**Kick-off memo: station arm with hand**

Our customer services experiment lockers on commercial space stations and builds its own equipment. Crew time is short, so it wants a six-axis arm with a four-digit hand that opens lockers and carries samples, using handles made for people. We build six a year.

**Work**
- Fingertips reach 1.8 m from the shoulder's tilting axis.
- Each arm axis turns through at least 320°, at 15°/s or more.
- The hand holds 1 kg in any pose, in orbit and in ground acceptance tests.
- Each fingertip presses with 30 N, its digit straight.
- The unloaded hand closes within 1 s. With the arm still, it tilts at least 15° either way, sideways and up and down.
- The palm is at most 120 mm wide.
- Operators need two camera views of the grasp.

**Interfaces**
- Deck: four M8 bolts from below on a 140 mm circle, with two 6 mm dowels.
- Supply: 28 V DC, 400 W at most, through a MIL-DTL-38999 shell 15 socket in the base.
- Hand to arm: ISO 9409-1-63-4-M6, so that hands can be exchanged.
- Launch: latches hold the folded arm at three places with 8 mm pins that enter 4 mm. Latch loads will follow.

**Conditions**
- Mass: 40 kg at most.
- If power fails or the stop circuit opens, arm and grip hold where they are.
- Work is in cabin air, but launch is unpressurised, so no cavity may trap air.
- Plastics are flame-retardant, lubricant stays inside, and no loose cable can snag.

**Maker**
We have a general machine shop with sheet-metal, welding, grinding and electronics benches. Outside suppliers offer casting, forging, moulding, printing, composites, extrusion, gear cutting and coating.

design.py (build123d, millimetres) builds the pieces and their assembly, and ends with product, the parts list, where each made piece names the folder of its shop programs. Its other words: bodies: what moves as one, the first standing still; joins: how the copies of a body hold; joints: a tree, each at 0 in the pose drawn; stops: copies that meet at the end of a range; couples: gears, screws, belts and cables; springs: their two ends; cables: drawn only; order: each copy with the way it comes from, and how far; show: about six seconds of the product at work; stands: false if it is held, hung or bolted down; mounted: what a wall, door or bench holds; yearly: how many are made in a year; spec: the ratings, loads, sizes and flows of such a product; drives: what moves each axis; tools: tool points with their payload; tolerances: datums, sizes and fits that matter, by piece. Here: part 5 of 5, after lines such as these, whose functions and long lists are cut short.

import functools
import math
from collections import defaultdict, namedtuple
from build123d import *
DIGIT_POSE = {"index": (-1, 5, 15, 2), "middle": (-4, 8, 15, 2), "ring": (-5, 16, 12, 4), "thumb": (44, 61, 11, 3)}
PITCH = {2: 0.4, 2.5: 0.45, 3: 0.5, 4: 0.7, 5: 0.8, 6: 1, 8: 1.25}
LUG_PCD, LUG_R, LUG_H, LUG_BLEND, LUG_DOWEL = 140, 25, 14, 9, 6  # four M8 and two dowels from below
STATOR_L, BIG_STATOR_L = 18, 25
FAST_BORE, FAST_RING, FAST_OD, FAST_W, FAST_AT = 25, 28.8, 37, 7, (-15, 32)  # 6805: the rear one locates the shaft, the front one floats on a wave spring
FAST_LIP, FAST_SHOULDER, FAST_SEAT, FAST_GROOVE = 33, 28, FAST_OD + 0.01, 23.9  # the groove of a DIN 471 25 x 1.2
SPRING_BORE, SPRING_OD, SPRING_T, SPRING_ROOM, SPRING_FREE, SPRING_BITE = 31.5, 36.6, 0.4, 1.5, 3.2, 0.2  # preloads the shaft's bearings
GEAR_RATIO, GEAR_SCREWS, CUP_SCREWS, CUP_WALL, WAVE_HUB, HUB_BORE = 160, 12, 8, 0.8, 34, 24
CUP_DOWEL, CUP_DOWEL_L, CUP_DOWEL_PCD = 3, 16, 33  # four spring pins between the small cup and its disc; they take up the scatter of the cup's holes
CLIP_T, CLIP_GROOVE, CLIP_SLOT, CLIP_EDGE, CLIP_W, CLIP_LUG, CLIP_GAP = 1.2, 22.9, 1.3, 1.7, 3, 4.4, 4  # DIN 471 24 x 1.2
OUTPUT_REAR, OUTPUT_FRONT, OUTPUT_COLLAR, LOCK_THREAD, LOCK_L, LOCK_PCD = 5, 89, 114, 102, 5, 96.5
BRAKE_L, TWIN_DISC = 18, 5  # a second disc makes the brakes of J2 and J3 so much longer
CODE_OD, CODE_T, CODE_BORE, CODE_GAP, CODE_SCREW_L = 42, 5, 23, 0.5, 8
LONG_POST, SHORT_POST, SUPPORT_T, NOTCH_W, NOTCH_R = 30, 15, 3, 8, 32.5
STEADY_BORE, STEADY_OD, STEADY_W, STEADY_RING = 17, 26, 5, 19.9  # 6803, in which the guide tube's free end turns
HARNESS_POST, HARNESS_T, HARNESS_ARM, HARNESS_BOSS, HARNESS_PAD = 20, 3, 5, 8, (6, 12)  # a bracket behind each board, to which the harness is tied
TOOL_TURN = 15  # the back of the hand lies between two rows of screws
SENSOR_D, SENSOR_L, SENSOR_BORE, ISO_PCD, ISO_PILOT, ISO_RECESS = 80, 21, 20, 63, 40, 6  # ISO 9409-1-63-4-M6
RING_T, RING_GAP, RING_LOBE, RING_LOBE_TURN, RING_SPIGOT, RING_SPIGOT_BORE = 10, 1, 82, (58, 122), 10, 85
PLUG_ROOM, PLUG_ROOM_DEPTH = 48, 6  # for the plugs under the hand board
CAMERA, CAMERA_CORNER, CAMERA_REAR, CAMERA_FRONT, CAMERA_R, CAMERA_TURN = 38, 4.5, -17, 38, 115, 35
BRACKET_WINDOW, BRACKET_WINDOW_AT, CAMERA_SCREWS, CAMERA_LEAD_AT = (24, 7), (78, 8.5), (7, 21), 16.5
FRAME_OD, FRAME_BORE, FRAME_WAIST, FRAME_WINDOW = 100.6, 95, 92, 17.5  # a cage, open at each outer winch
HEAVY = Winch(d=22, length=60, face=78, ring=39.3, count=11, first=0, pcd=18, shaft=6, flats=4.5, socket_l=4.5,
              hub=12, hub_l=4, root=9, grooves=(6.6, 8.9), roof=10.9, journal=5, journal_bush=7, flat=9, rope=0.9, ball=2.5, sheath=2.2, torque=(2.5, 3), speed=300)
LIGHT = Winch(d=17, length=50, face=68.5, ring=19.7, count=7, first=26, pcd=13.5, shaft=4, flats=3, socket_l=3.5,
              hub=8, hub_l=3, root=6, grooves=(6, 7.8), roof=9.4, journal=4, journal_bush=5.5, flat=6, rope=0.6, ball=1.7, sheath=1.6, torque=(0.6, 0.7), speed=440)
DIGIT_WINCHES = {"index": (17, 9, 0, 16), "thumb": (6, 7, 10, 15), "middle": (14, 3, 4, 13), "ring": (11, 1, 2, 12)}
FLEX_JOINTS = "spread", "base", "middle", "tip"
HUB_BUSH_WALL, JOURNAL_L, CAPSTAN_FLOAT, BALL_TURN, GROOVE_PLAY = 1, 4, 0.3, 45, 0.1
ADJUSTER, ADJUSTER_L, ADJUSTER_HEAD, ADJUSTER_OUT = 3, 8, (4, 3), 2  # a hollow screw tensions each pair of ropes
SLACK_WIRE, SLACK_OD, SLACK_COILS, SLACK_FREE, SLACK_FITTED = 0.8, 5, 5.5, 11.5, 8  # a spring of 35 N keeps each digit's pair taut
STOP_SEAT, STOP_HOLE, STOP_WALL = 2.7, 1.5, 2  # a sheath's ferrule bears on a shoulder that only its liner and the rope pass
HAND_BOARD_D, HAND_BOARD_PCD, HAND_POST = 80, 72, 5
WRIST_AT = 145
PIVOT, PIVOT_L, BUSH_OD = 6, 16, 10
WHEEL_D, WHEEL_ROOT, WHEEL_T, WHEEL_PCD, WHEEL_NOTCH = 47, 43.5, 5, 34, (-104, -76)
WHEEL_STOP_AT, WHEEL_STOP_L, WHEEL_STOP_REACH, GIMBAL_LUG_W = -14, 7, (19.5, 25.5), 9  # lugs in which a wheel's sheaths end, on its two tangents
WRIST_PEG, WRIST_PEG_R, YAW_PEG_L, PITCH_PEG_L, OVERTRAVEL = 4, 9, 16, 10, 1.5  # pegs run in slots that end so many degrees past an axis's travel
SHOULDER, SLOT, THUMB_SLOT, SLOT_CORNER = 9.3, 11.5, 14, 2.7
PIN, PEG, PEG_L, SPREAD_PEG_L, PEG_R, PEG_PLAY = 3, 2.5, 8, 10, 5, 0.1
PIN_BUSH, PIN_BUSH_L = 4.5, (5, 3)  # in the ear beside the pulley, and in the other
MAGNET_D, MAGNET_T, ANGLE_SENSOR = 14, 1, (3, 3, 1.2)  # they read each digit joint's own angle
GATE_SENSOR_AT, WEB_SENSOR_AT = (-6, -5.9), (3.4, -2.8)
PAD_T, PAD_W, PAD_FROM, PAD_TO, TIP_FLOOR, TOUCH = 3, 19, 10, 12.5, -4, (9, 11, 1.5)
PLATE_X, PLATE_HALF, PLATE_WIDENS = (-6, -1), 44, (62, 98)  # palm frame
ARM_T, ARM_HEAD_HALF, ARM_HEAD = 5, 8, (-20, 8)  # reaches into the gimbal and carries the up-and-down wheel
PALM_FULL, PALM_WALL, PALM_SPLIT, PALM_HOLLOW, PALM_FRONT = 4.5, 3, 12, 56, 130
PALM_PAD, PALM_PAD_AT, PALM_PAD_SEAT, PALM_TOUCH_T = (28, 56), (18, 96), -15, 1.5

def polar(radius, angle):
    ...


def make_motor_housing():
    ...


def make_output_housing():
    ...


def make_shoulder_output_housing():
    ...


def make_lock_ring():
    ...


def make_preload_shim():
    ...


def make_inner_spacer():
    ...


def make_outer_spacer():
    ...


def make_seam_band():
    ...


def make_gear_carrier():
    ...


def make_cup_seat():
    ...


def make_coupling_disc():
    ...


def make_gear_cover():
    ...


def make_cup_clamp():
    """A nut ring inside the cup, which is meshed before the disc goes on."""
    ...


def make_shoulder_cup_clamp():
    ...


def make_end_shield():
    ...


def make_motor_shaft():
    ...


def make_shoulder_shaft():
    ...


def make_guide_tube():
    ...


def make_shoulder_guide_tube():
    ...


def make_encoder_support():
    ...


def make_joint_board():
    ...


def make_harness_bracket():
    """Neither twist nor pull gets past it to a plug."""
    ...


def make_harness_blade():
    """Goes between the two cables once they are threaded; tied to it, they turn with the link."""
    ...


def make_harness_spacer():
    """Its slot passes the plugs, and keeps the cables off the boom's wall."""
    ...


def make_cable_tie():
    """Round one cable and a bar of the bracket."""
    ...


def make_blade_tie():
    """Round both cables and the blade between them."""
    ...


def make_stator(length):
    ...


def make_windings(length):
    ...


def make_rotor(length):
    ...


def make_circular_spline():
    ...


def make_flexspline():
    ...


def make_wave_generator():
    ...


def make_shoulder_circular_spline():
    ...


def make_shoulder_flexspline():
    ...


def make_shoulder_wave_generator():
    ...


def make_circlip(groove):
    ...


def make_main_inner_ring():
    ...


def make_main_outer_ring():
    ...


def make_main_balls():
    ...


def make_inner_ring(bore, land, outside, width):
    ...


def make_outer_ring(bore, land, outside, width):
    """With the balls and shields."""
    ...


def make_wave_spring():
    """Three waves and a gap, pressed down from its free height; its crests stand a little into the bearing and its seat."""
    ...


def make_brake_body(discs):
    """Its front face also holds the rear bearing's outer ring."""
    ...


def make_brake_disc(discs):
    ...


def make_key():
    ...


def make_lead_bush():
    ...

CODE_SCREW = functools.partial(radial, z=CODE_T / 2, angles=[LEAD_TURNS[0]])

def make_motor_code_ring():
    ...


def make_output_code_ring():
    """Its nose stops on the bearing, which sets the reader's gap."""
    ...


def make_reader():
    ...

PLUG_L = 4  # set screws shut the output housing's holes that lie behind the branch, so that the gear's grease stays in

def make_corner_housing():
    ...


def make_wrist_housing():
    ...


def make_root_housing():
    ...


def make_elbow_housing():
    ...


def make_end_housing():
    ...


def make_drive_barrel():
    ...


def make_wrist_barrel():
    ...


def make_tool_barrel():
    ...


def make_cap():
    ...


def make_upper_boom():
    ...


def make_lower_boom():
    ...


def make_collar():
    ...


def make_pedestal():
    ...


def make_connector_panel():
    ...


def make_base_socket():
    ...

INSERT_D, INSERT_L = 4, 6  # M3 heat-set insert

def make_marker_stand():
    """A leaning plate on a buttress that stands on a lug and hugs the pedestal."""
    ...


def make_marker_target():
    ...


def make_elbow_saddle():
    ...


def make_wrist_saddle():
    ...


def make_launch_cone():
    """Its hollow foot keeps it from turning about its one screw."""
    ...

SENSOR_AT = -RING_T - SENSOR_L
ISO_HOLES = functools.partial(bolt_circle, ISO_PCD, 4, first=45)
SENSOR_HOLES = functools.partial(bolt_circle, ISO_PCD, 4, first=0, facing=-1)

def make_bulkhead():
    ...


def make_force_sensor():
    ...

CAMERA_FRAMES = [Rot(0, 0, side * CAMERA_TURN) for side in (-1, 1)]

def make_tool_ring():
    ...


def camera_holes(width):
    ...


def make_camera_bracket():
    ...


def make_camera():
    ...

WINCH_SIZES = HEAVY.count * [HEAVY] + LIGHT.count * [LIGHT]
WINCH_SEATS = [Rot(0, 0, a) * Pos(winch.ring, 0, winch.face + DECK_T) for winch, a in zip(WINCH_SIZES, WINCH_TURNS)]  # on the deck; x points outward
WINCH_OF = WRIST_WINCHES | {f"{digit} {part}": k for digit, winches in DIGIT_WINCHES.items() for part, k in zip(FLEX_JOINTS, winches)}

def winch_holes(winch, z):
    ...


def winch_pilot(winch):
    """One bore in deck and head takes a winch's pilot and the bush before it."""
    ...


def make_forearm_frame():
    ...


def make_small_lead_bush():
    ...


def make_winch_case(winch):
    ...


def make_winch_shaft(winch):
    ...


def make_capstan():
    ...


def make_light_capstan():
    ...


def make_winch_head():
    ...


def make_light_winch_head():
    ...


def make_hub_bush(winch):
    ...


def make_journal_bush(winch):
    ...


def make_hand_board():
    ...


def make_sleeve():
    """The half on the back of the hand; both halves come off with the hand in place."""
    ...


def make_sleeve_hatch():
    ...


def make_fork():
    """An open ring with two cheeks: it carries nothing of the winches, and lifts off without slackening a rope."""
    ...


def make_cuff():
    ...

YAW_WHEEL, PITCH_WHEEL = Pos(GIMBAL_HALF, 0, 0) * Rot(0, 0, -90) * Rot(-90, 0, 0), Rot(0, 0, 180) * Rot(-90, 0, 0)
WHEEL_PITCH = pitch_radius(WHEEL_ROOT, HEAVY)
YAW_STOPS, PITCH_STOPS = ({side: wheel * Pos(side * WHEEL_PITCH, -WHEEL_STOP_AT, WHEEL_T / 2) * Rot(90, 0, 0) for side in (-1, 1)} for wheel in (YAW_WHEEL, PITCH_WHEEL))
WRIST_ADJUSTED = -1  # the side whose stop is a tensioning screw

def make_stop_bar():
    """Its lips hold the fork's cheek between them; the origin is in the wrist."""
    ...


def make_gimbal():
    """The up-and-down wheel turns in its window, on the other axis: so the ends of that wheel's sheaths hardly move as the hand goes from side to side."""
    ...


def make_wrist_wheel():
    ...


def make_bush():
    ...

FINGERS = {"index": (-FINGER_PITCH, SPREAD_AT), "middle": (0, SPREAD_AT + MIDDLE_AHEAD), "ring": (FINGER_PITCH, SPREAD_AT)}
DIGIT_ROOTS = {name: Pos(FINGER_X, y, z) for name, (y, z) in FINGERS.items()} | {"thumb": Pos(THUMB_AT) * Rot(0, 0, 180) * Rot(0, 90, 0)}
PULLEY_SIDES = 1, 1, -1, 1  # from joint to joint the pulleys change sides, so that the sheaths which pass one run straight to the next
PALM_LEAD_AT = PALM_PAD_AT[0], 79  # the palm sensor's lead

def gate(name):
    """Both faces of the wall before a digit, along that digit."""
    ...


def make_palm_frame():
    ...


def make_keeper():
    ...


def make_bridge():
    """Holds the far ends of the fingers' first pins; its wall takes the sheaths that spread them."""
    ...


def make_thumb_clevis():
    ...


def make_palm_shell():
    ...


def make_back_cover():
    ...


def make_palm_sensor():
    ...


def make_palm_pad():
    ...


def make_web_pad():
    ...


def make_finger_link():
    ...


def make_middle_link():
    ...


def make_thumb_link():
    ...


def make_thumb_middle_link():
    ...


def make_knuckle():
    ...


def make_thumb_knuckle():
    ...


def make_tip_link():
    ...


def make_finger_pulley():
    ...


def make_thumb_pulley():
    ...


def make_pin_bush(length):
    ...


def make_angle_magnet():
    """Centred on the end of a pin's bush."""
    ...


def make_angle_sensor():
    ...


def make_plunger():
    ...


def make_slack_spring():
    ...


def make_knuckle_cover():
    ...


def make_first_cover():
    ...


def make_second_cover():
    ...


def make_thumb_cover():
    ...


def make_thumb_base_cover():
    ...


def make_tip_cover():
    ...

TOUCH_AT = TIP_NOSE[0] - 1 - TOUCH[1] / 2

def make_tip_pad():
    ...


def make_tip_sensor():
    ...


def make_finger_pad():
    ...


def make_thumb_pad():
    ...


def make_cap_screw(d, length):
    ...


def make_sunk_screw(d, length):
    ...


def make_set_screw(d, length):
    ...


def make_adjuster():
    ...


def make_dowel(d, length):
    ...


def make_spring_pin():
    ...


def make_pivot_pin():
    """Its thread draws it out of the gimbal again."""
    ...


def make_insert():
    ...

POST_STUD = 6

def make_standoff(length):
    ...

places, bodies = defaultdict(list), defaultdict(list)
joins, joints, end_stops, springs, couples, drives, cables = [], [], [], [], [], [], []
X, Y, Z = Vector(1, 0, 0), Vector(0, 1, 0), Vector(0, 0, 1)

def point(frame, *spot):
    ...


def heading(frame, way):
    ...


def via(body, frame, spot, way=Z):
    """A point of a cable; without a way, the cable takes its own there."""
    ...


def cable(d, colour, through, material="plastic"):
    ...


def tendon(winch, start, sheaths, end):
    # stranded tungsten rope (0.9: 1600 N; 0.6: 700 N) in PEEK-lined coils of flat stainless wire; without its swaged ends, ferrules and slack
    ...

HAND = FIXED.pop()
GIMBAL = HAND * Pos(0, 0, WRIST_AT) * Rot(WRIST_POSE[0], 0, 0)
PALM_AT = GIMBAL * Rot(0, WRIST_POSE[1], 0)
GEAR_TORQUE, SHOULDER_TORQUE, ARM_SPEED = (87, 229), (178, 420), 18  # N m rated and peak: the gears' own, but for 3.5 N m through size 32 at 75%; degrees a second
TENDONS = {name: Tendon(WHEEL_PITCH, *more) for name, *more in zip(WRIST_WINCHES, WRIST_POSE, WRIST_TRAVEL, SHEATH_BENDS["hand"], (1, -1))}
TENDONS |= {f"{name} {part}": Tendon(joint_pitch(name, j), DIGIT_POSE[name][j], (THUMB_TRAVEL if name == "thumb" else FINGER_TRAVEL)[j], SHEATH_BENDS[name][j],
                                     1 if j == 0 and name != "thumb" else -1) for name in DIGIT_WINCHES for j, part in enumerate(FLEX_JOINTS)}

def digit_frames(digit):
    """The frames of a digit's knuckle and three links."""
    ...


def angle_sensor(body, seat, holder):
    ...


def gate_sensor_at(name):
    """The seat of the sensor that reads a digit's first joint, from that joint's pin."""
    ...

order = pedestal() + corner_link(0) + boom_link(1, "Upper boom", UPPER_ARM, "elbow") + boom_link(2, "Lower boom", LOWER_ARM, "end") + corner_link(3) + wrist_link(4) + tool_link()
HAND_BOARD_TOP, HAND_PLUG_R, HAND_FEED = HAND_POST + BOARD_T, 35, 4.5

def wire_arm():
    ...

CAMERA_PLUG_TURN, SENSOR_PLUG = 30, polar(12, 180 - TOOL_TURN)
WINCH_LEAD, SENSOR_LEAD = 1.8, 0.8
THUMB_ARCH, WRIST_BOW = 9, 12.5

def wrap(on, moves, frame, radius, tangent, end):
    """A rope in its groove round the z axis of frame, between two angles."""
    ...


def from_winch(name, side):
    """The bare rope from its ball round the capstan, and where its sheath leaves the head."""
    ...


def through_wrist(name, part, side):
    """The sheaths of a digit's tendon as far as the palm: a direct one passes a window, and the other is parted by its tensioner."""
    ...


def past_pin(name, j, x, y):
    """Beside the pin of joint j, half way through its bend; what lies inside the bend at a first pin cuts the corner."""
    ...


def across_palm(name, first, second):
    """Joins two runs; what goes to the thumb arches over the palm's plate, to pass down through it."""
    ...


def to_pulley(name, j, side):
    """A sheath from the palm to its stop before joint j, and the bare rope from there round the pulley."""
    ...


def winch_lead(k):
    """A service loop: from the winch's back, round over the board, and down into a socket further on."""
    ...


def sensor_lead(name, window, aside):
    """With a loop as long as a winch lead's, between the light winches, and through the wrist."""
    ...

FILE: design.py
def along_digit(name):
    """A digit's lead, in lengths from one angle sensor to the next; the last ends at the touch sensor."""
    (frames, lengths), root, beside = digit_frames(name), PALM_AT * DIGIT_ROOTS[name], (ANGLE_SENSOR[0] + SENSOR_LEAD) / 2
    x, y, seat = gate_sensor_at(name)
    leads = [[via("palm", root, (x + beside, y + 0.6, z)) for z in (gate(name)[0], seat + 1)]]
    for j, lane in enumerate(((-3, -2.6), (-2.8, 0.7), (-2.8, 0.7))):
        web = [via(f"{name} {FLEX_JOINTS[j]}", frames[j], (WEB_SENSOR_AT[0] - beside - 0.1, PULLEY_SIDES[j + 1] * WEB_SENSOR_AT[1], lengths[j] - SLOT + z)) for z in (-2, 1)]
        leads.append([leads[-1][-1], past_pin(name, j, *lane), *web])
    return [*leads, [leads[-1][-1], past_pin(name, 3, TIP_FLOOR - 0.7, 0), via(f"{name} tip", frames[3], (TIP_FLOOR - 0.7, 0, TOUCH_AT - TOUCH[1] / 2))]]


def wire_hand():
    for k in range(len(WINCH_SEATS)):
        cable(WINCH_LEAD, "grey", winch_lead(k))
    for side, frame in zip((-1, 1), CAMERA_FRAMES):
        cable(2.5, "black", [*(via("tool", HAND * frame, (x, 0, CAMERA_LEAD_AT), -X) for x in (CAMERA_R - CAMERA / 2, FRAME_BORE / 2 - 2)),
                             via("tool", HAND, (*polar(HAND_PLUG_R, side * CAMERA_PLUG_TURN), HAND_BOARD_TOP), -Z)])
    cable(2.5, "black", [via("tool", HAND, (*polar(SENSOR_BORE / 2 - 1.3, 180 - TOOL_TURN), z)) for z in (SENSOR_AT + SENSOR_L / 2, -PLUG_ROOM_DEPTH - 1)]
          + [via("tool", HAND, (*SENSOR_PLUG, HAND_POST))])

    # the wrist's sheaths cross the forearm in one wide arc, which opens and closes as the gimbal swings or a screw takes up
    for name, on, moves, frame, wheel, stops in (("hand yaw", "tool", "gimbal", HAND * Pos(0, 0, WRIST_AT), YAW_WHEEL, YAW_STOPS),
                                                 ("hand pitch", "gimbal", "palm", GIMBAL, PITCH_WHEEL, PITCH_STOPS)):
        for side, stop in stops.items():
            rope, sheath = from_winch(name, side)
            mouth = WHEEL_STOP_L + (ADJUSTER_OUT + ADJUSTER_HEAD[1]) * (side == WRIST_ADJUSTED)
            end = wrap(on, moves, frame * wheel * Pos(0, 0, WHEEL_T / 2), WHEEL_PITCH, side * 90 - 90, WHEEL_NOTCH[side > 0] + TENDONS[name].pulls * TENDONS[name].pose)
            seat = [via(on, frame * stop, (0, 0, z)) for z in (-mouth, STOP_WALL - mouth)]
            (_, start, out), (_, finish, into) = sheath[-1], seat[0]
            belly = via("tool", Location(), (Vector(start) + Vector(finish)) / 2 + WRIST_BOW * (Vector(out) - Vector(into)), None)
            tendon(HEAVY, rope, [[*sheath, belly, *seat]], end)
    for name in DIGIT_WINCHES:
        for (j, part), side in ((pair, side) for pair in enumerate(FLEX_JOINTS) for side in (-1, 1)):
            (rope, first), sheaths, (last, end) = from_winch(f"{name} {part}", side), through_wrist(name, part, side), to_pulley(name, j, side)
            sheaths[0] = first + sheaths[0]
            sheaths[-1] = across_palm(name, sheaths[-1], last)
            tendon(WINCH_SIZES[DIGIT_WINCHES[name][j]], rope, sheaths, end)
        feed, *onward = along_digit(name)
        for lead in (across_palm(name, sensor_lead(name, name, 0), feed), *onward):
            cable(SENSOR_LEAD, "black", lead)
    cable(SENSOR_LEAD, "black", sensor_lead("palm", "middle", SENSOR_LEAD) + [via("palm", PALM_AT, (x, *PALM_LEAD_AT), -X) for x in (PLATE_X[1], PALM_PAD_SEAT)])


wire_arm()
wire_hand()

if __name__ == "__main__":
    pedestal_piece = make_pedestal()
    marker_stand = make_marker_stand()
    marker_target = make_marker_target()
    insert = make_insert()
    cap_screw_m3x12 = make_cap_screw(3, 12)
    connector_panel = make_connector_panel()
    base_socket = make_base_socket()
    cap_screw_m3x6 = make_cap_screw(3, 6)
    motor_housing = make_motor_housing()
    pin_4x12 = make_dowel(4, 12)
    wave_spring = make_wave_spring()
    stator = make_stator(STATOR_L)
    motor_shaft_piece = make_motor_shaft()
    rotor = make_rotor(STATOR_L)
    shaft_bearing_inner_ring = make_inner_ring(FAST_BORE, FAST_RING, FAST_OD, FAST_W)
    shaft_bearing_outer_ring = make_outer_ring(FAST_BORE, FAST_RING, FAST_OD, FAST_W)
    end_shield = make_end_shield()
    seam_band = make_seam_band()
    windings = make_windings(STATOR_L)
    lead_bush = make_lead_bush()
    bearing_circlip = make_circlip(FAST_GROOVE)
    preload_shim = make_preload_shim()
    key = make_key()
    output_housing = make_output_housing()
    pin_3x6 = make_dowel(3, 6)
    main_bearing_inner_ring = make_main_inner_ring()
    main_bearing_balls = make_main_balls()
    main_bearing_outer_ring = make_main_outer_ring()
    outer_spacer = make_outer_spacer()
    inner_spacer = make_inner_spacer()
    lock_ring = make_lock_ring()
    wave_generator_piece = make_wave_generator()
    circlip = make_circlip(CLIP_GROOVE)
    coupling_disc = make_coupling_disc()
    flexspline_piece = make_flexspline()
    guide_tube_piece = make_guide_tube()
    gear_carrier = make_gear_carrier()
    cap_screw_m4x12 = make_cap_screw(4, 12)
    pin_5x12 = make_dowel(5, 12)
    circular_spline_piece = make_circular_spline()
    cap_screw_m4x20 = make_cap_screw(4, 20)
    cup_clamp = make_cup_clamp()
    spring_pin = make_spring_pin()
    cap_screw_m6x20 = make_cap_screw(6, 20)
    cap_screw_m4x16 = make_cap_screw(4, 16)
    brake_disc = make_brake_disc(1)
    motor_code_ring = make_motor_code_ring()
    output_code_ring = make_output_code_ring()
    set_screw_m3x8 = make_set_screw(3, 8)
    brake_body = make_brake_body(1)
    cap_screw_m3x25 = make_cap_screw(3, 25)
    standoff_m3x30 = make_standoff(LONG_POST)
    motor_reader = make_reader()
    cap_screw_m2x6 = make_cap_screw(2, 6)
    output_reader = make_reader()
    encoder_support = make_encoder_support()
    guide_bearing_inner_ring = make_inner_ring(STEADY_BORE, STEADY_RING, STEADY_OD, STEADY_W)
    guide_bearing_outer_ring = make_outer_ring(STEADY_BORE, STEADY_RING, STEADY_OD, STEADY_W)
    standoff_m3x15 = make_standoff(SHORT_POST)
    joint_board = make_joint_board()
    standoff_m3x20 = make_standoff(HARNESS_POST)
    harness_bracket = make_harness_bracket()
    harness_blade = make_harness_blade()
    cable_tie = make_cable_tie()
    blade_tie = make_blade_tie()
    set_screw_m3x4 = make_set_screw(3, PLUG_L)
    cap_screw_m3x8 = make_cap_screw(3, 8)
    corner_housing = make_corner_housing()
    sunk_screw_m3x10 = make_sunk_screw(3, 10)
    drive_barrel = make_drive_barrel()
    shoulder_shaft = make_shoulder_shaft()
    shoulder_stator = make_stator(BIG_STATOR_L)
    shoulder_windings = make_windings(BIG_STATOR_L)
    shoulder_rotor = make_rotor(BIG_STATOR_L)
    shoulder_brake_body = make_brake_body(2)
    shoulder_brake_disc = make_brake_disc(2)
    cap_screw_m3x30 = make_cap_screw(3, 30)
    standoff_m3x35 = make_standoff(LONG_POST + TWIN_DISC)
    shoulder_output_housing = make_shoulder_output_housing()
    shoulder_wave_generator = make_shoulder_wave_generator()
    gear_cover = make_gear_cover()
    shoulder_circular_spline = make_shoulder_circular_spline()
    shoulder_guide_tube = make_shoulder_guide_tube()
    cup_seat = make_cup_seat()
    shoulder_flexspline = make_shoulder_flexspline()
    shoulder_cup_clamp = make_shoulder_cup_clamp()
    cap_screw_m8x20 = make_cap_screw(8, 20)
    cap_screw_m5x25 = make_cap_screw(5, 25)
    sunk_screw_m4x10 = make_sunk_screw(4, 10)
    cap = make_cap()
    upper_boom = make_upper_boom()
    harness_spacer = make_harness_spacer()
    collar = make_collar()
    root_housing = make_root_housing()
    elbow_housing = make_elbow_housing()
    sunk_screw_m3x8 = make_sunk_screw(3, 8)
    elbow_saddle = make_elbow_saddle()
    lower_boom = make_lower_boom()
    end_housing_piece = make_end_housing()
    launch_cone = make_launch_cone()
    wrist_barrel = make_wrist_barrel()
    wrist_housing = make_wrist_housing()
    wrist_saddle = make_wrist_saddle()
    tool_barrel = make_tool_barrel()
    tool_ring = make_tool_ring()
    pin_6x16 = make_pivot_pin()
    camera_bracket = make_camera_bracket()
    bulkhead = make_bulkhead()
    force_sensor = make_force_sensor()
    cap_screw_m6x12 = make_cap_screw(6, 12)
    standoff_m3x5 = make_standoff(HAND_POST)
    hand_board = make_hand_board()
    cap_screw_m3x5 = make_cap_screw(3, 5)
    forearm_frame = make_forearm_frame()
    small_lead_bush = make_small_lead_bush()
    winch_case = make_winch_case(HEAVY)
    winch_shaft = make_winch_shaft(HEAVY)
    capstan = make_capstan()
    winch_head = make_winch_head()
    hub_bush = make_hub_bush(HEAVY)
    light_winch_case = make_winch_case(LIGHT)
    light_winch_shaft = make_winch_shaft(LIGHT)
    light_capstan = make_light_capstan()
    light_winch_head = make_light_winch_head()
    light_hub_bush = make_hub_bush(LIGHT)
    light_journal_bush = make_journal_bush(LIGHT)
    cap_screw_m2x20 = make_cap_screw(2, 20)
    fork = make_fork()
    gimbal = make_gimbal()
    wrist_wheel = make_wrist_wheel()
    journal_bush = make_journal_bush(HEAVY)
    adjuster = make_adjuster()
    stop_bar = make_stop_bar()
    bush = make_bush()
    pin_4x16 = make_dowel(WRIST_PEG, YAW_PEG_L)
    pin_4x10 = make_dowel(WRIST_PEG, PITCH_PEG_L)
    pin_6x10 = make_dowel(PIVOT, ARM_T + WHEEL_T)
    cuff = make_cuff()
    sleeve = make_sleeve()
    sleeve_hatch = make_sleeve_hatch()
    palm_frame = make_palm_frame()
    slack_spring = make_slack_spring()
    plunger = make_plunger()
    keeper = make_keeper()
    thumb_clevis = make_thumb_clevis()
    bridge = make_bridge()
    knuckle = make_knuckle()
    finger_pulley = make_finger_pulley()
    pin_bush_5 = make_pin_bush(5)
    pin_bush_3 = make_pin_bush(3)
    pin_2_5x8 = make_dowel(2.5, 8)
    pin_2_5x10 = make_dowel(2.5, 10)
    knuckle_cover = make_knuckle_cover()
    finger_link = make_finger_link()
    middle_link = make_middle_link()
    angle_magnet = make_angle_magnet()
    angle_sensor = make_angle_sensor()
    pin_3x20 = make_dowel(3, 20)
    finger_pad = make_finger_pad()
    first_cover = make_first_cover()
    second_cover = make_second_cover()
    tip_link = make_tip_link()
    tip_sensor = make_tip_sensor()
    tip_pad = make_tip_pad()
    tip_cover = make_tip_cover()
    pin_3x24 = make_dowel(3, 24)
    palm_shell = make_palm_shell()
    back_cover = make_back_cover()
    palm_sensor = make_palm_sensor()
    palm_pad = make_palm_pad()
    web_pad = make_web_pad()
    thumb_link = make_thumb_link()
    thumb_middle_link = make_thumb_middle_link()
    thumb_knuckle = make_thumb_knuckle()
    thumb_pulley = make_thumb_pulley()
    thumb_base_cover = make_thumb_base_cover()
    thumb_pad = make_thumb_pad()
    thumb_cover = make_thumb_cover()
    thumb_tip_cover = make_tip_cover()
    cap_screw_m3x16 = make_cap_screw(3, 16)
    camera = make_camera()

    assembly = Compound(children=[
        *[place * pedestal_piece for place in places["Pedestal"]],  # Pedestal
        *[place * marker_stand for place in places["Marker stand"]],  # Marker stand
        *[place * marker_target for place in places["Marker target"]],  # Marker target
        *[place * insert for place in places["Insert"]],  # Insert
        *[place * cap_screw_m3x12 for place in places["Cap screw M3x12"]],  # Cap screw M3x12
        *[place * connector_panel for place in places["Connector panel"]],  # Connector panel
        *[place * base_socket for place in places["Base socket"]],  # Base socket
        *[place * cap_screw_m3x6 for place in places["Cap screw M3x6"]],  # Cap screw M3x6
        *[place * motor_housing for place in places["Motor housing"]],  # Motor housing
        *[place * pin_4x12 for place in places["Pin 4x12"]],  # Pin 4x12
        *[place * wave_spring for place in places["Wave spring"]],  # Wave spring
        *[place * stator for place in places["Stator"]],  # Stator
        *[place * motor_shaft_piece for place in places["Motor shaft"]],  # Motor shaft
        *[place * rotor for place in places["Rotor"]],  # Rotor
        *[place * shaft_bearing_inner_ring for place in places["Shaft bearing inner ring"]],  # Shaft bearing inner ring
        *[place * shaft_bearing_outer_ring for place in places["Shaft bearing outer ring"]],  # Shaft bearing outer ring
        *[place * end_shield for place in places["End shield"]],  # End shield
        *[place * seam_band for place in places["Seam band"]],  # Seam band
        *[place * windings for place in places["Windings"]],  # Windings
        *[place * lead_bush for place in places["Lead bush"]],  # Lead bush
        *[place * bearing_circlip for place in places["Bearing circlip"]],  # Bearing circlip
        *[place * preload_shim for place in places["Preload shim"]],  # Preload shim
        *[place * key for place in places["Key"]],  # Key
        *[place * output_housing for place in places["Output housing"]],  # Output housing
        *[place * pin_3x6 for place in places["Pin 3x6"]],  # Pin 3x6
        *[place * main_bearing_inner_ring for place in places["Main bearing inner ring"]],  # Main bearing inner ring
        *[place * main_bearing_balls for place in places["Main bearing balls"]],  # Main bearing balls
        *[place * main_bearing_outer_ring for place in places["Main bearing outer ring"]],  # Main bearing outer ring
        *[place * outer_spacer for place in places["Outer spacer"]],  # Outer spacer
        *[place * inner_spacer for place in places["Inner spacer"]],  # Inner spacer
        *[place * lock_ring for place in places["Lock ring"]],  # Lock ring
        *[place * wave_generator_piece for place in places["Wave generator"]],  # Wave generator
        *[place * circlip for place in places["Circlip"]],  # Circlip
        *[place * coupling_disc for place in places["Coupling disc"]],  # Coupling disc
        *[place * flexspline_piece for place in places["Flexspline"]],  # Flexspline
        *[place * guide_tube_piece for place in places["Guide tube"]],  # Guide tube
        *[place * gear_carrier for place in places["Gear carrier"]],  # Gear carrier
        *[place * cap_screw_m4x12 for place in places["Cap screw M4x12"]],  # Cap screw M4x12
        *[place * pin_5x12 for place in places["Pin 5x12"]],  # Pin 5x12
        *[place * circular_spline_piece for place in places["Circular spline"]],  # Circular spline
        *[place * cap_screw_m4x20 for place in places["Cap screw M4x20"]],  # Cap screw M4x20
        *[place * cup_clamp for place in places["Cup clamp"]],  # Cup clamp
        *[place * spring_pin for place in places["Spring pin 3x16"]],  # Spring pin 3x16
        *[place * cap_screw_m6x20 for place in places["Cap screw M6x20"]],  # Cap screw M6x20
        *[place * cap_screw_m4x16 for place in places["Cap screw M4x16"]],  # Cap screw M4x16
        *[place * brake_disc for place in places["Brake disc"]],  # Brake disc
        *[place * motor_code_ring for place in places["Motor code ring"]],  # Motor code ring
        *[place * output_code_ring for place in places["Output code ring"]],  # Output code ring
        *[place * set_screw_m3x8 for place in places["Set screw M3x8"]],  # Set screw M3x8
        *[place * brake_body for place in places["Brake body"]],  # Brake body
        *[place * cap_screw_m3x25 for place in places["Cap screw M3x25"]],  # Cap screw M3x25
        *[place * standoff_m3x30 for place in places["Standoff M3x30"]],  # Standoff M3x30
        *[place * motor_reader for place in places["Motor reader"]],  # Motor reader
        *[place * cap_screw_m2x6 for place in places["Cap screw M2x6"]],  # Cap screw M2x6
        *[place * output_reader for place in places["Output reader"]],  # Output reader
        *[place * encoder_support for place in places["Encoder support"]],  # Encoder support
        *[place * guide_bearing_inner_ring for place in places["Guide bearing inner ring"]],  # Guide bearing inner ring
        *[place * guide_bearing_outer_ring for place in places["Guide bearing outer ring"]],  # Guide bearing outer ring
        *[place * standoff_m3x15 for place in places["Standoff M3x15"]],  # Standoff M3x15
        *[place * joint_board for place in places["Joint board"]],  # Joint board
        *[place * standoff_m3x20 for place in places["Standoff M3x20"]],  # Standoff M3x20
        *[place * harness_bracket for place in places["Harness bracket"]],  # Harness bracket
        *[place * harness_blade for place in places["Harness blade"]],  # Harness blade
        *[place * cable_tie for place in places["Cable tie"]],  # Cable tie
        *[place * blade_tie for place in places["Blade tie"]],  # Blade tie
        *[place * set_screw_m3x4 for place in places["Set screw M3x4"]],  # Set screw M3x4
        *[place * cap_screw_m3x8 for place in places["Cap screw M3x8"]],  # Cap screw M3x8
        *[place * corner_housing for place in places["Corner housing"]],  # Corner housing
        *[place * sunk_screw_m3x10 for place in places["Countersunk screw M3x10"]],  # Countersunk screw M3x10
        *[place * drive_barrel for place in places["Drive barrel"]],  # Drive barrel
        *[place * shoulder_shaft for place in places["Shoulder shaft"]],  # Shoulder shaft
        *[place * shoulder_stator for place in places["Shoulder stator"]],  # Shoulder stator
        *[place * shoulder_windings for place in places["Shoulder windings"]],  # Shoulder windings
        *[place * shoulder_rotor for place in places["Shoulder rotor"]],  # Shoulder rotor
        *[place * shoulder_brake_body for place in places["Shoulder brake body"]],  # Shoulder brake body
        *[place * shoulder_brake_disc for place in places["Shoulder brake disc"]],  # Shoulder brake disc
        *[place * cap_screw_m3x30 for place in places["Cap screw M3x30"]],  # Cap screw M3x30
        *[place * standoff_m3x35 for place in places["Standoff M3x35"]],  # Standoff M3x35
        *[place * shoulder_output_housing for place in places["Shoulder output housing"]],  # Shoulder output housing
        *[place * shoulder_wave_generator for place in places["Shoulder wave generator"]],  # Shoulder wave generator
        *[place * gear_cover for place in places["Gear cover"]],  # Gear cover
        *[place * shoulder_circular_spline for place in places["Shoulder circular spline"]],  # Shoulder circular spline
        *[place * shoulder_guide_tube for place in places["Shoulder guide tube"]],  # Shoulder guide tube
        *[place * cup_seat for place in places["Cup seat"]],  # Cup seat
        *[place * shoulder_flexspline for place in places["Shoulder flexspline"]],  # Shoulder flexspline
        *[place * shoulder_cup_clamp for place in places["Shoulder cup clamp"]],  # Shoulder cup clamp
        *[place * cap_screw_m8x20 for place in places["Cap screw M8x20"]],  # Cap screw M8x20
        *[place * cap_screw_m5x25 for place in places["Cap screw M5x25"]],  # Cap screw M5x25
        *[place * sunk_screw_m4x10 for place in places["Countersunk screw M4x10"]],  # Countersunk screw M4x10
        *[place * cap for place in places["Cap"]],  # Cap
        *[place * upper_boom for place in places["Upper boom"]],  # Upper boom
        *[place * harness_spacer for place in places["Harness spacer"]],  # Harness spacer
        *[place * collar for place in places["Collar"]],  # Collar
        *[place * root_housing for place in places["Root housing"]],  # Root housing
        *[place * elbow_housing for place in places["Elbow housing"]],  # Elbow housing
        *[place * sunk_screw_m3x8 for place in places["Countersunk screw M3x8"]],  # Countersunk screw M3x8
        *[place * elbow_saddle for place in places["Elbow saddle"]],  # Elbow saddle
        *[place * lower_boom for place in places["Lower boom"]],  # Lower boom
        *[place * end_housing_piece for place in places["End housing"]],  # End housing
        *[place * launch_cone for place in places["Launch cone"]],  # Launch cone
        *[place * wrist_barrel for place in places["Wrist barrel"]],  # Wrist barrel
        *[place * wrist_housing for place in places["Wrist housing"]],  # Wrist housing
        *[place * wrist_saddle for place in places["Wrist saddle"]],  # Wrist saddle
        *[place * tool_barrel for place in places["Tool barrel"]],  # Tool barrel
        *[place * tool_ring for place in places["Tool ring"]],  # Tool ring
        *[place * pin_6x16 for place in places["Pin 6x16"]],  # Pin 6x16
        *[place * camera_bracket for place in places["Camera bracket"]],  # Camera bracket
        *[place * bulkhead for place in places["Bulkhead"]],  # Bulkhead
        *[place * force_sensor for place in places["Force sensor"]],  # Force sensor
        *[place * cap_screw_m6x12 for place in places["Cap screw M6x12"]],  # Cap screw M6x12
        *[place * standoff_m3x5 for place in places["Standoff M3x5"]],  # Standoff M3x5
        *[place * hand_board for place in places["Hand board"]],  # Hand board
        *[place * cap_screw_m3x5 for place in places["Cap screw M3x5"]],  # Cap screw M3x5
        *[place * forearm_frame for place in places["Forearm frame"]],  # Forearm frame
        *[place * small_lead_bush for place in places["Small lead bush"]],  # Small lead bush
        *[place * winch_case for place in places["Winch case"]],  # Winch case
        *[place * winch_shaft for place in places["Winch shaft"]],  # Winch shaft
        *[place * capstan for place in places["Capstan"]],  # Capstan
        *[place * winch_head for place in places["Winch head"]],  # Winch head
        *[place * hub_bush for place in places["Hub bush"]],  # Hub bush
        *[place * light_winch_case for place in places["Light winch case"]],  # Light winch case
        *[place * light_winch_shaft for place in places["Light winch shaft"]],  # Light winch shaft
        *[place * light_capstan for place in places["Light capstan"]],  # Light capstan
        *[place * light_winch_head for place in places["Light winch head"]],  # Light winch head
        *[place * light_hub_bush for place in places["Light hub bush"]],  # Light hub bush
        *[place * light_journal_bush for place in places["Light journal bush"]],  # Light journal bush
        *[place * cap_screw_m2x20 for place in places["Cap screw M2x20"]],  # Cap screw M2x20
        *[place * fork for place in places["Fork"]],  # Fork
        *[place * gimbal for place in places["Gimbal"]],  # Gimbal
        *[place * wrist_wheel for place in places["Wrist wheel"]],  # Wrist wheel
        *[place * journal_bush for place in places["Journal bush"]],  # Journal bush
        *[place * adjuster for place in places["Adjuster"]],  # Adjuster
        *[place * stop_bar for place in places["Stop bar"]],  # Stop bar
        *[place * bush for place in places["Bush"]],  # Bush
        *[place * pin_4x16 for place in places["Pin 4x16"]],  # Pin 4x16
        *[place * pin_4x10 for place in places["Pin 4x10"]],  # Pin 4x10
        *[place * pin_6x10 for place in places["Pin 6x10"]],  # Pin 6x10
        *[place * cuff for place in places["Cuff"]],  # Cuff
        *[place * sleeve for place in places["Sleeve"]],  # Sleeve
        *[place * sleeve_hatch for place in places["Sleeve hatch"]],  # Sleeve hatch
        *[place * palm_frame for place in places["Palm frame"]],  # Palm frame
        *[place * slack_spring for place in places["Slack spring"]],  # Slack spring
        *[place * plunger for place in places["Plunger"]],  # Plunger
        *[place * keeper for place in places["Keeper"]],  # Keeper
        *[place * thumb_clevis for place in places["Thumb clevis"]],  # Thumb clevis
        *[place * bridge for place in places["Bridge"]],  # Bridge
        *[place * knuckle for place in places["Knuckle"]],  # Knuckle
        *[place * finger_pulley for place in places["Finger pulley"]],  # Finger pulley
        *[place * pin_bush_5 for place in places["Pin bush 5"]],  # Pin bush 5
        *[place * pin_bush_3 for place in places["Pin bush 3"]],  # Pin bush 3
        *[place * pin_2_5x8 for place in places["Pin 2.5x8"]],  # Pin 2.5x8
        *[place * pin_2_5x10 for place in places["Pin 2.5x10"]],  # Pin 2.5x10
        *[place * knuckle_cover for place in places["Knuckle cover"]],  # Knuckle cover
        *[place * finger_link for place in places["Finger link"]],  # Finger link
        *[place * middle_link for place in places["Middle link"]],  # Middle link
        *[place * angle_magnet for place in places["Angle magnet"]],  # Angle magnet
        *[place * angle_sensor for place in places["Angle sensor"]],  # Angle sensor
        *[place * pin_3x20 for place in places["Pin 3x20"]],  # Pin 3x20
        *[place * finger_pad for place in places["Finger pad"]],  # Finger pad
        *[place * first_cover for place in places["First cover"]],  # First cover
        *[place * second_cover for place in places["Second cover"]],  # Second cover
        *[place * tip_link for place in places["Tip link"]],  # Tip link
        *[place * tip_sensor for place in places["Tip sensor"]],  # Tip sensor
        *[place * tip_pad for place in places["Tip pad"]],  # Tip pad
        *[place * tip_cover for place in places["Tip cover"]],  # Tip cover
        *[place * pin_3x24 for place in places["Pin 3x24"]],  # Pin 3x24
        *[place * palm_shell for place in places["Palm shell"]],  # Palm shell
        *[place * back_cover for place in places["Back cover"]],  # Back cover
        *[place * palm_sensor for place in places["Palm sensor"]],  # Palm sensor
        *[place * palm_pad for place in places["Palm pad"]],  # Palm pad
        *[place * web_pad for place in places["Web pad"]],  # Web pad
        *[place * thumb_link for place in places["Thumb link"]],  # Thumb link
        *[place * thumb_middle_link for place in places["Thumb middle link"]],  # Thumb middle link
        *[place * thumb_knuckle for place in places["Thumb knuckle"]],  # Thumb knuckle
        *[place * thumb_pulley for place in places["Thumb pulley"]],  # Thumb pulley
        *[place * thumb_base_cover for place in places["Thumb base cover"]],  # Thumb base cover
        *[place * thumb_pad for place in places["Thumb pad"]],  # Thumb pad
        *[place * thumb_cover for place in places["Thumb cover"]],  # Thumb cover
        *[place * thumb_tip_cover for place in places["Thumb tip cover"]],  # Thumb tip cover
        *[place * cap_screw_m3x16 for place in places["Cap screw M3x16"]],  # Cap screw M3x16
        *[place * camera for place in places["Camera"]],  # Camera
    ])

# ================================================================ the product
PALE, WHITE, RED, GREY, DARK, BLACK = "#c9c9c9 paint", "#e6e6e6 paint", "#a81616 paint", "#8c8c8c paint", "#454545 paint", "#1c1c1c paint"
SHELL, STRONG, STAINLESS, NYLON = "aluminium 6061-T6", "aluminium 7075-T6", "stainless steel 303", "PA12"  # the flame-retardant grade of PA12
MADE = {
    (SHELL, PALE): ["Pedestal", "Corner housing", "Drive barrel", "Root housing", "Elbow housing", "End housing", "Wrist barrel", "Wrist housing", "Tool barrel",
                    "Upper boom", "Lower boom"],
    (SHELL, RED): ["Cap"],
    (SHELL, DARK): ["Seam band", "Collar", "Tool ring"],
    (SHELL, WHITE): ["Camera bracket"],
    (SHELL, BLACK): ["Marker target"],
    (SHELL, GREY): ["Cuff"],
    (SHELL, "aluminium"): ["End shield", "Encoder support", "Guide tube", "Shoulder guide tube", "Gear cover", "Connector panel", "Bulkhead", "Forearm frame"],
    (STRONG, "aluminium"): ["Motor housing", "Output housing", "Shoulder output housing", "Gear carrier", "Cup seat", "Coupling disc", "Lock ring", "Finger pulley",
                            "Thumb pulley", "Wrist wheel", "Stop bar", "Inner spacer", "Outer spacer", "Winch head", "Light winch head"],
    (STRONG, DARK): ["Elbow saddle", "Launch cone"],
    (STRONG, PALE): ["Wrist saddle"],
    (STRONG, WHITE): ["Fork", "Gimbal"],
    (STRONG, BLACK): ["Palm frame", "Bridge", "Thumb clevis", "Knuckle", "Thumb knuckle", "Finger link", "Middle link", "Thumb link", "Thumb middle link", "Tip link"],
    (STAINLESS, "stainless steel"): ["Motor shaft", "Shoulder shaft", "Preload shim", "Cup clamp", "Shoulder cup clamp", "Capstan", "Light capstan", "Plunger"],
    ("stainless steel 304", "stainless steel"): ["Keeper"],
    (NYLON, PALE): ["Marker stand"],
    (NYLON, WHITE): ["Sleeve", "Sleeve hatch", "Back cover", "Knuckle cover", "First cover", "Second cover", "Thumb base cover", "Thumb cover", "Tip cover"],
    (NYLON, BLACK): ["Palm shell", "Thumb tip cover"],
    (NYLON, "white plastic"): ["Harness bracket", "Harness blade"],
    ("foam", "grey foam"): ["Harness spacer"],
    ("silicone", "black rubber"): ["Tip pad", "Finger pad", "Thumb pad", "Palm pad"],
    ("rubber EPDM", "black rubber"): ["Web pad"],
    ("FR4", "green plastic"): ["Joint board", "Hand board"],
}


def thread(male, d, start, end, pitch=None):
    return {"male": male, "d": d, "pitch": pitch or PITCH[d], "from": [round(v, 3) for v in start], "to": [round(v, 3) for v in end]}

def tapped(holes, d, depth):
    return [thread(False, d, hole.position, (hole * Pos(0, 0, -depth)).position) for hole in holes]


def bought(name, material, grams, finish=None, **more):
    return {"bought": name, "material": material, "finish": finish or material, "grams": grams, **more}


def dowel(d, length):
    return bought(f"hardened dowel pin {d:g} m6 x {length:g}, steel, ISO 8734", "hardened steel, 60 HRC", round(0.0062 * d * d * length, 2), "ground steel")


def standoff(length):
    return bought(f"hexagon standoff M3 x {length}, male and female", "stainless steel", round(0.2 * length, 1),
                  threads=[thread(True, 3, (0, 0, 0), (0, 0, -POST_STUD)), *tapped([Pos(0, 0, length)], 3, min(POST_STUD, length - 1))])


MOTOR = "frameless brushless motor 70 x 18 with thermistor, 28 V, 1.25 N m at 3.5 A, 3.5 N m peak at 10 A"
BIG_MOTOR = "frameless brushless motor 70 x 25 with thermistor, 28 V, 1 ohm, 1.7 N m at 4.9 A, 3.5 N m peak at 10 A"
REDUCER, BIG_REDUCER = (f"strain wave reducer, high-torque cup set size {size}, {GEAR_RATIO}:1, {rated} N m, {peak} N m peak, wave generator bored {HUB_BORE}"
                        for size, rated, peak in ((25, *GEAR_TORQUE), (32, SHOULDER_TORQUE[0], 484)))
MAIN_BEARING = "thin-section angular contact ball bearing 80 x 100 x 10"
BRAKE, BIG_BRAKE = "spring-applied hollow-shaft brake 58 x 18, 28 V 10 W, 2 N m", "spring-applied hollow-shaft twin-disc brake 58 x 23, 28 V 14 W, 4 N m"
MOTOR_ENCODER, OUTPUT_ENCODER = (f"absolute magnetic ring encoder, {bore} mm bore, 3.3 V" for bore in (CODE_BORE, STEADY_BORE))
WINCH, LIGHT_WINCH = (f"DC gear motor {winch.d} x {winch.length} with high-torque planetary gearbox, backstop clutch and encoder, 28 V, {winch.speed // 6} rpm free, "
                      f"{winch.torque[0]} N m at {rated} A, {winch.torque[1]} N m peak at {peak} A, shaft with two flats" for winch, rated, peak in ((HEAVY, 0.85, 1), (LIGHT, 0.29, 0.33)))
HIGH_TENSILE = ("M4x12", "M4x16", "M4x20", "M5x25", "M6x20", "M8x20")  # the screws of gears, carriers and drive seats
pieces = {name: {"folder": name.lower().replace(" ", "_"), "material": material, "finish": finish} for (material, finish), names in MADE.items() for name in names}
pieces["Thumb tip cover"]["folder"] = pieces["Tip cover"]["folder"]
for name, male in (("Lock ring", True), ("Output housing", False), ("Shoulder output housing", False)):
    pieces[name]["threads"] = [thread(male, LOCK_THREAD, (0, 0, OUTPUT_REAR), (0, 0, OUTPUT_REAR + LOCK_L), pitch=1)]
pieces |= {
    "Stator": bought(MOTOR, "steel", 161), "Windings": bought(MOTOR, "copper", 110), "Rotor": bought(MOTOR, "steel", 113, "nickel"),
    "Shoulder stator": bought(BIG_MOTOR, "steel", 249), "Shoulder windings": bought(BIG_MOTOR, "copper", 110), "Shoulder rotor": bought(BIG_MOTOR, "steel", 149, "nickel"),
    "Circular spline": bought(REDUCER, "steel", 210), "Flexspline": bought(REDUCER, "steel", 84), "Wave generator": bought(REDUCER, "steel", 126),
    "Shoulder circular spline": bought(BIG_REDUCER, "steel", 445), "Shoulder flexspline": bought(BIG_REDUCER, "steel", 178), "Shoulder wave generator": bought(BIG_REDUCER, "steel", 267),
    **{name: bought(f"shaft circlip DIN 471 {shaft} x {CLIP_T}, groove {groove} x {CLIP_SLOT}", "spring steel", 1.8, "blackened steel", flexible=True)
       for name, shaft, groove in (("Circlip", HUB_BORE, CLIP_GROOVE), ("Bearing circlip", FAST_BORE, FAST_GROOVE))},
    "Wave spring": bought(f"bearing preload wave spring {SPRING_BORE} x {SPRING_OD} x {SPRING_T}, {SPRING_FREE} high when free, 40 N at {SPRING_ROOM}", "spring steel", 0.85, "blackened steel", flexible=True),
    "Main bearing outer ring": bought(MAIN_BEARING, "steel", 70), "Main bearing inner ring": bought(MAIN_BEARING, "steel", 63), "Main bearing balls": bought(MAIN_BEARING, "steel", 19),
    "Shaft bearing inner ring": {"bought": "BEARING 6805"}, "Shaft bearing outer ring": {"bought": "BEARING 6805"},
    "Guide bearing inner ring": {"bought": "BEARING 6803"}, "Guide bearing outer ring": {"bought": "BEARING 6803"},
    "Shoulder brake body": bought(BIG_BRAKE, "steel", 250, "blackened steel"), "Shoulder brake disc": bought(BIG_BRAKE, "steel", 55),
    "Brake body": bought(BRAKE, "steel", 205, "blackened steel"), "Brake disc": bought(BRAKE, "steel", 35),
    "Motor code ring": bought(MOTOR_ENCODER, "steel", 22, threads=tapped(CODE_SCREW(CODE_OD), 3, (CODE_OD - CODE_BORE) / 2)),
    "Motor reader": bought(MOTOR_ENCODER, "FR4", 3, "green plastic"),
    "Output code ring": bought(OUTPUT_ENCODER, "steel", 27, threads=tapped(CODE_SCREW(CODE_OD), 3, (CODE_OD - STEADY_BORE) / 2)),
    "Output reader": bought(OUTPUT_ENCODER, "FR4", 3, "green plastic"),
    "Key": bought("parallel key DIN6885 A 2 x 2 x 8, steel C45", "steel C45", 0.24, "bright steel"),
    "Lead bush": bought("slit silicone cable bush 3.8 x 5 x 9", "silicone", 0.1, "black rubber"), "Small lead bush": bought("silicone cable bush 2.8 x 4 x 5", "silicone", 0.04, "black rubber"),
    **{name: bought(f"wrapped composite bush {bore} x {outside} x {length}", "steel", round(0.005 * (outside**2 - bore**2) * length, 1))
       for winch, hub, journal in ((HEAVY, "Hub bush", "Journal bush"), (LIGHT, "Light hub bush", "Light journal bush"))
       for name, bore, outside, length in ((hub, winch.hub, winch_pilot(winch), winch.hub_l), (journal, winch.journal, winch.journal_bush, JOURNAL_L))},
    "Slack spring": bought(f"compression spring {SLACK_WIRE} x {SLACK_OD} x {SLACK_FREE} free, 10 N/mm, ends ground", "spring steel", 0.3, "bright steel"),
    **{name: bought("cable tie 2.5 x 100, nylon, 80 N", "PA66", 0.3, "black plastic", flexible=True) for name in ("Cable tie", "Blade tie")},
    "Angle magnet": bought(f"ring magnet {MAGNET_D} x {PIN_BUSH + 0.1} x {MAGNET_T}, samarium cobalt, magnetised across", "steel", 1.1, "nickel"),
    "Angle sensor": bought("off-axis Hall angle sensor 3 x 3, 3.3 V", "FR4", 0.03, "black plastic"),
    **{f"Pin bush {length}": bought(f"wrapped composite bush {PIN} x {PIN_BUSH} x {length}", "steel", round(0.06 * length, 1)) for length in PIN_BUSH_L},
    "Adjuster": bought(f"hollow cable adjusting screw M{ADJUSTER} x {ADJUSTER_L} with locking patch", "stainless steel", 0.6, threads=[thread(True, ADJUSTER, (0, 0, 0), (0, 0, -ADJUSTER_L))]),
    "Base socket": bought("MIL-DTL-38999 wall socket, shell 15, 23 A contacts", "aluminium", 25, "nickel"),
    "Force sensor": bought(f"six-axis force and torque sensor 80 x 21, tool face ISO 9409-1-63-4-M6 with recess {ISO_PILOT} x {ISO_RECESS}, 500 N, 30 N m, 28 V 2 W", "aluminium", 300,
                           threads=tapped(ISO_HOLES(-RING_T) + SENSOR_HOLES(SENSOR_AT), 6, 10)),
    "Camera": bought("camera 38 x 38 with lens, 28 V 3 W", "aluminium", 190, "#2e2e2e paint", threads=tapped(camera_holes(CAMERA), 3, 6)),
    "Winch case": bought(WINCH, "steel", 117, threads=tapped(winch_holes(HEAVY, 0), 2, 6)), "Winch shaft": bought(WINCH, "steel", 3),
    "Light winch case": bought(LIGHT_WINCH, "steel", 54, threads=tapped(winch_holes(LIGHT, 0), 2, 6)), "Light winch shaft": bought(LIGHT_WINCH, "steel", 1),
    "Tip sensor": bought("three-axis touch sensor 9 x 11, 3.3 V", "FR4", 0.4, "green plastic"), "Palm sensor": bought("touch sensor array 28 x 56, 3.3 V", "FR4", 4, "green plastic"),
    "Bush": bought("sintered bronze bush 6 x 10 x 6", "sintered bronze", 2, "bronze"), "Insert": {"bought": f"INSERT M3x{INSERT_L}"},
    **{f"Standoff M3x{length}": standoff(length) for length in (HAND_POST, SHORT_POST, HARNESS_POST, LONG_POST, LONG_POST + TWIN_DISC)},
    # every screw takes threadlocker
    **{name: {"bought": f"{standard} {name.split()[-1]}", "finish": "stainless steel"} for name in places
       for kind, standard in (("Cap screw", "ISO4762"), ("Countersunk screw", "ISO10642"), ("Set screw", "ISO4026")) if name.startswith(kind)},
    **{f"Cap screw {size}": {"bought": f"ISO4762 {size} 12.9", "finish": "blackened steel"} for size in HIGH_TENSILE},
    **{name: dowel(*map(float, name.split()[-1].split("x"))) for name in places if name.startswith("Pin ") and "x" in name},
    f"Spring pin {CUP_DOWEL}x{CUP_DOWEL_L}": bought(f"slotted spring pin {CUP_DOWEL} x {CUP_DOWEL_L}, heavy duty, spring steel, ISO 8752", "spring steel", 0.55, "blackened steel"),
    f"Pin {PIVOT}x{PIVOT_L}": bought(f"hardened dowel pin {PIVOT} m6 x {PIVOT_L} with M4 pulling thread, steel, ISO 8735", "hardened steel, 60 HRC", 3, "ground steel"),
}


def grip(share):
    grasp = {"thumb": (5, 35, 25, 30), **{name: (DIGIT_POSE[name][0], 35, 40, 30) for name in FINGERS}}
    return {f"{name} {part}": round(share * (to - start), 1) for name in grasp for part, start, to in zip(FLEX_JOINTS, DIGIT_POSE[name], grasp[name])}


INDEX_TIP = digit_frames("index")[0][-1]
product = {
    "name": "Six-axis space arm with a four-digit hand",
    "yearly": 6,
    "pieces": pieces,
    "bodies": dict(bodies),
    "joins": joins,
    "joints": joints,
    "stops": end_stops,
    "springs": springs,
    "couples": couples,
    "drives": drives,
    "tools": [{"on": "Palm frame-1", "at": point(PALM_AT, -40, 0, PALM_FRONT), "payload_kg": 1}],
    "cables": cables,
    "tolerances": {"together": [["Motor housing", "Gear carrier"], ["Motor housing", "Cup seat"]]},  # screwed up on their pilot, then reamed for the dowels as a pair
    "order": order,
    "show": [{"move": {"J1": 25, "J2": -12, "J3": 15, "J4": -20, "J5": -25, "J6": 40, "hand pitch": 8}, "seconds": 2},
             {"move": grip(1) | {"hand yaw": 10}, "seconds": 0.8},
             {"move": {"J1": -45, "J2": 15, "J3": -10, "J4": 25, "J5": 20, "J6": -60, "hand pitch": -20, "hand yaw": -8}, "seconds": 2.5},
             {"move": grip(0), "seconds": 0.8},
             {"move": {name: 0 for name in ("J1", "J2", "J3", "J4", "J5", "J6", "hand pitch", "hand yaw")}, "seconds": 2}],
    "stands": False,
    "mounted": ["Pedestal-1"],
    "spec": {"grams": 35000,  # estimated: 31 kg of arm, 4 kg of cameras, forearm and hand
             "volts": 28, "watts": 400, "mates": [["Pedestal-1", f"PCD {LUG_PCD}"]],
             "loads": [{"on": "Tip link-1", "newtons": 30, "way": heading(INDEX_TIP, X), "at": point(INDEX_TIP, TIP_FLOOR, 0, TOUCH_AT)}]},
}
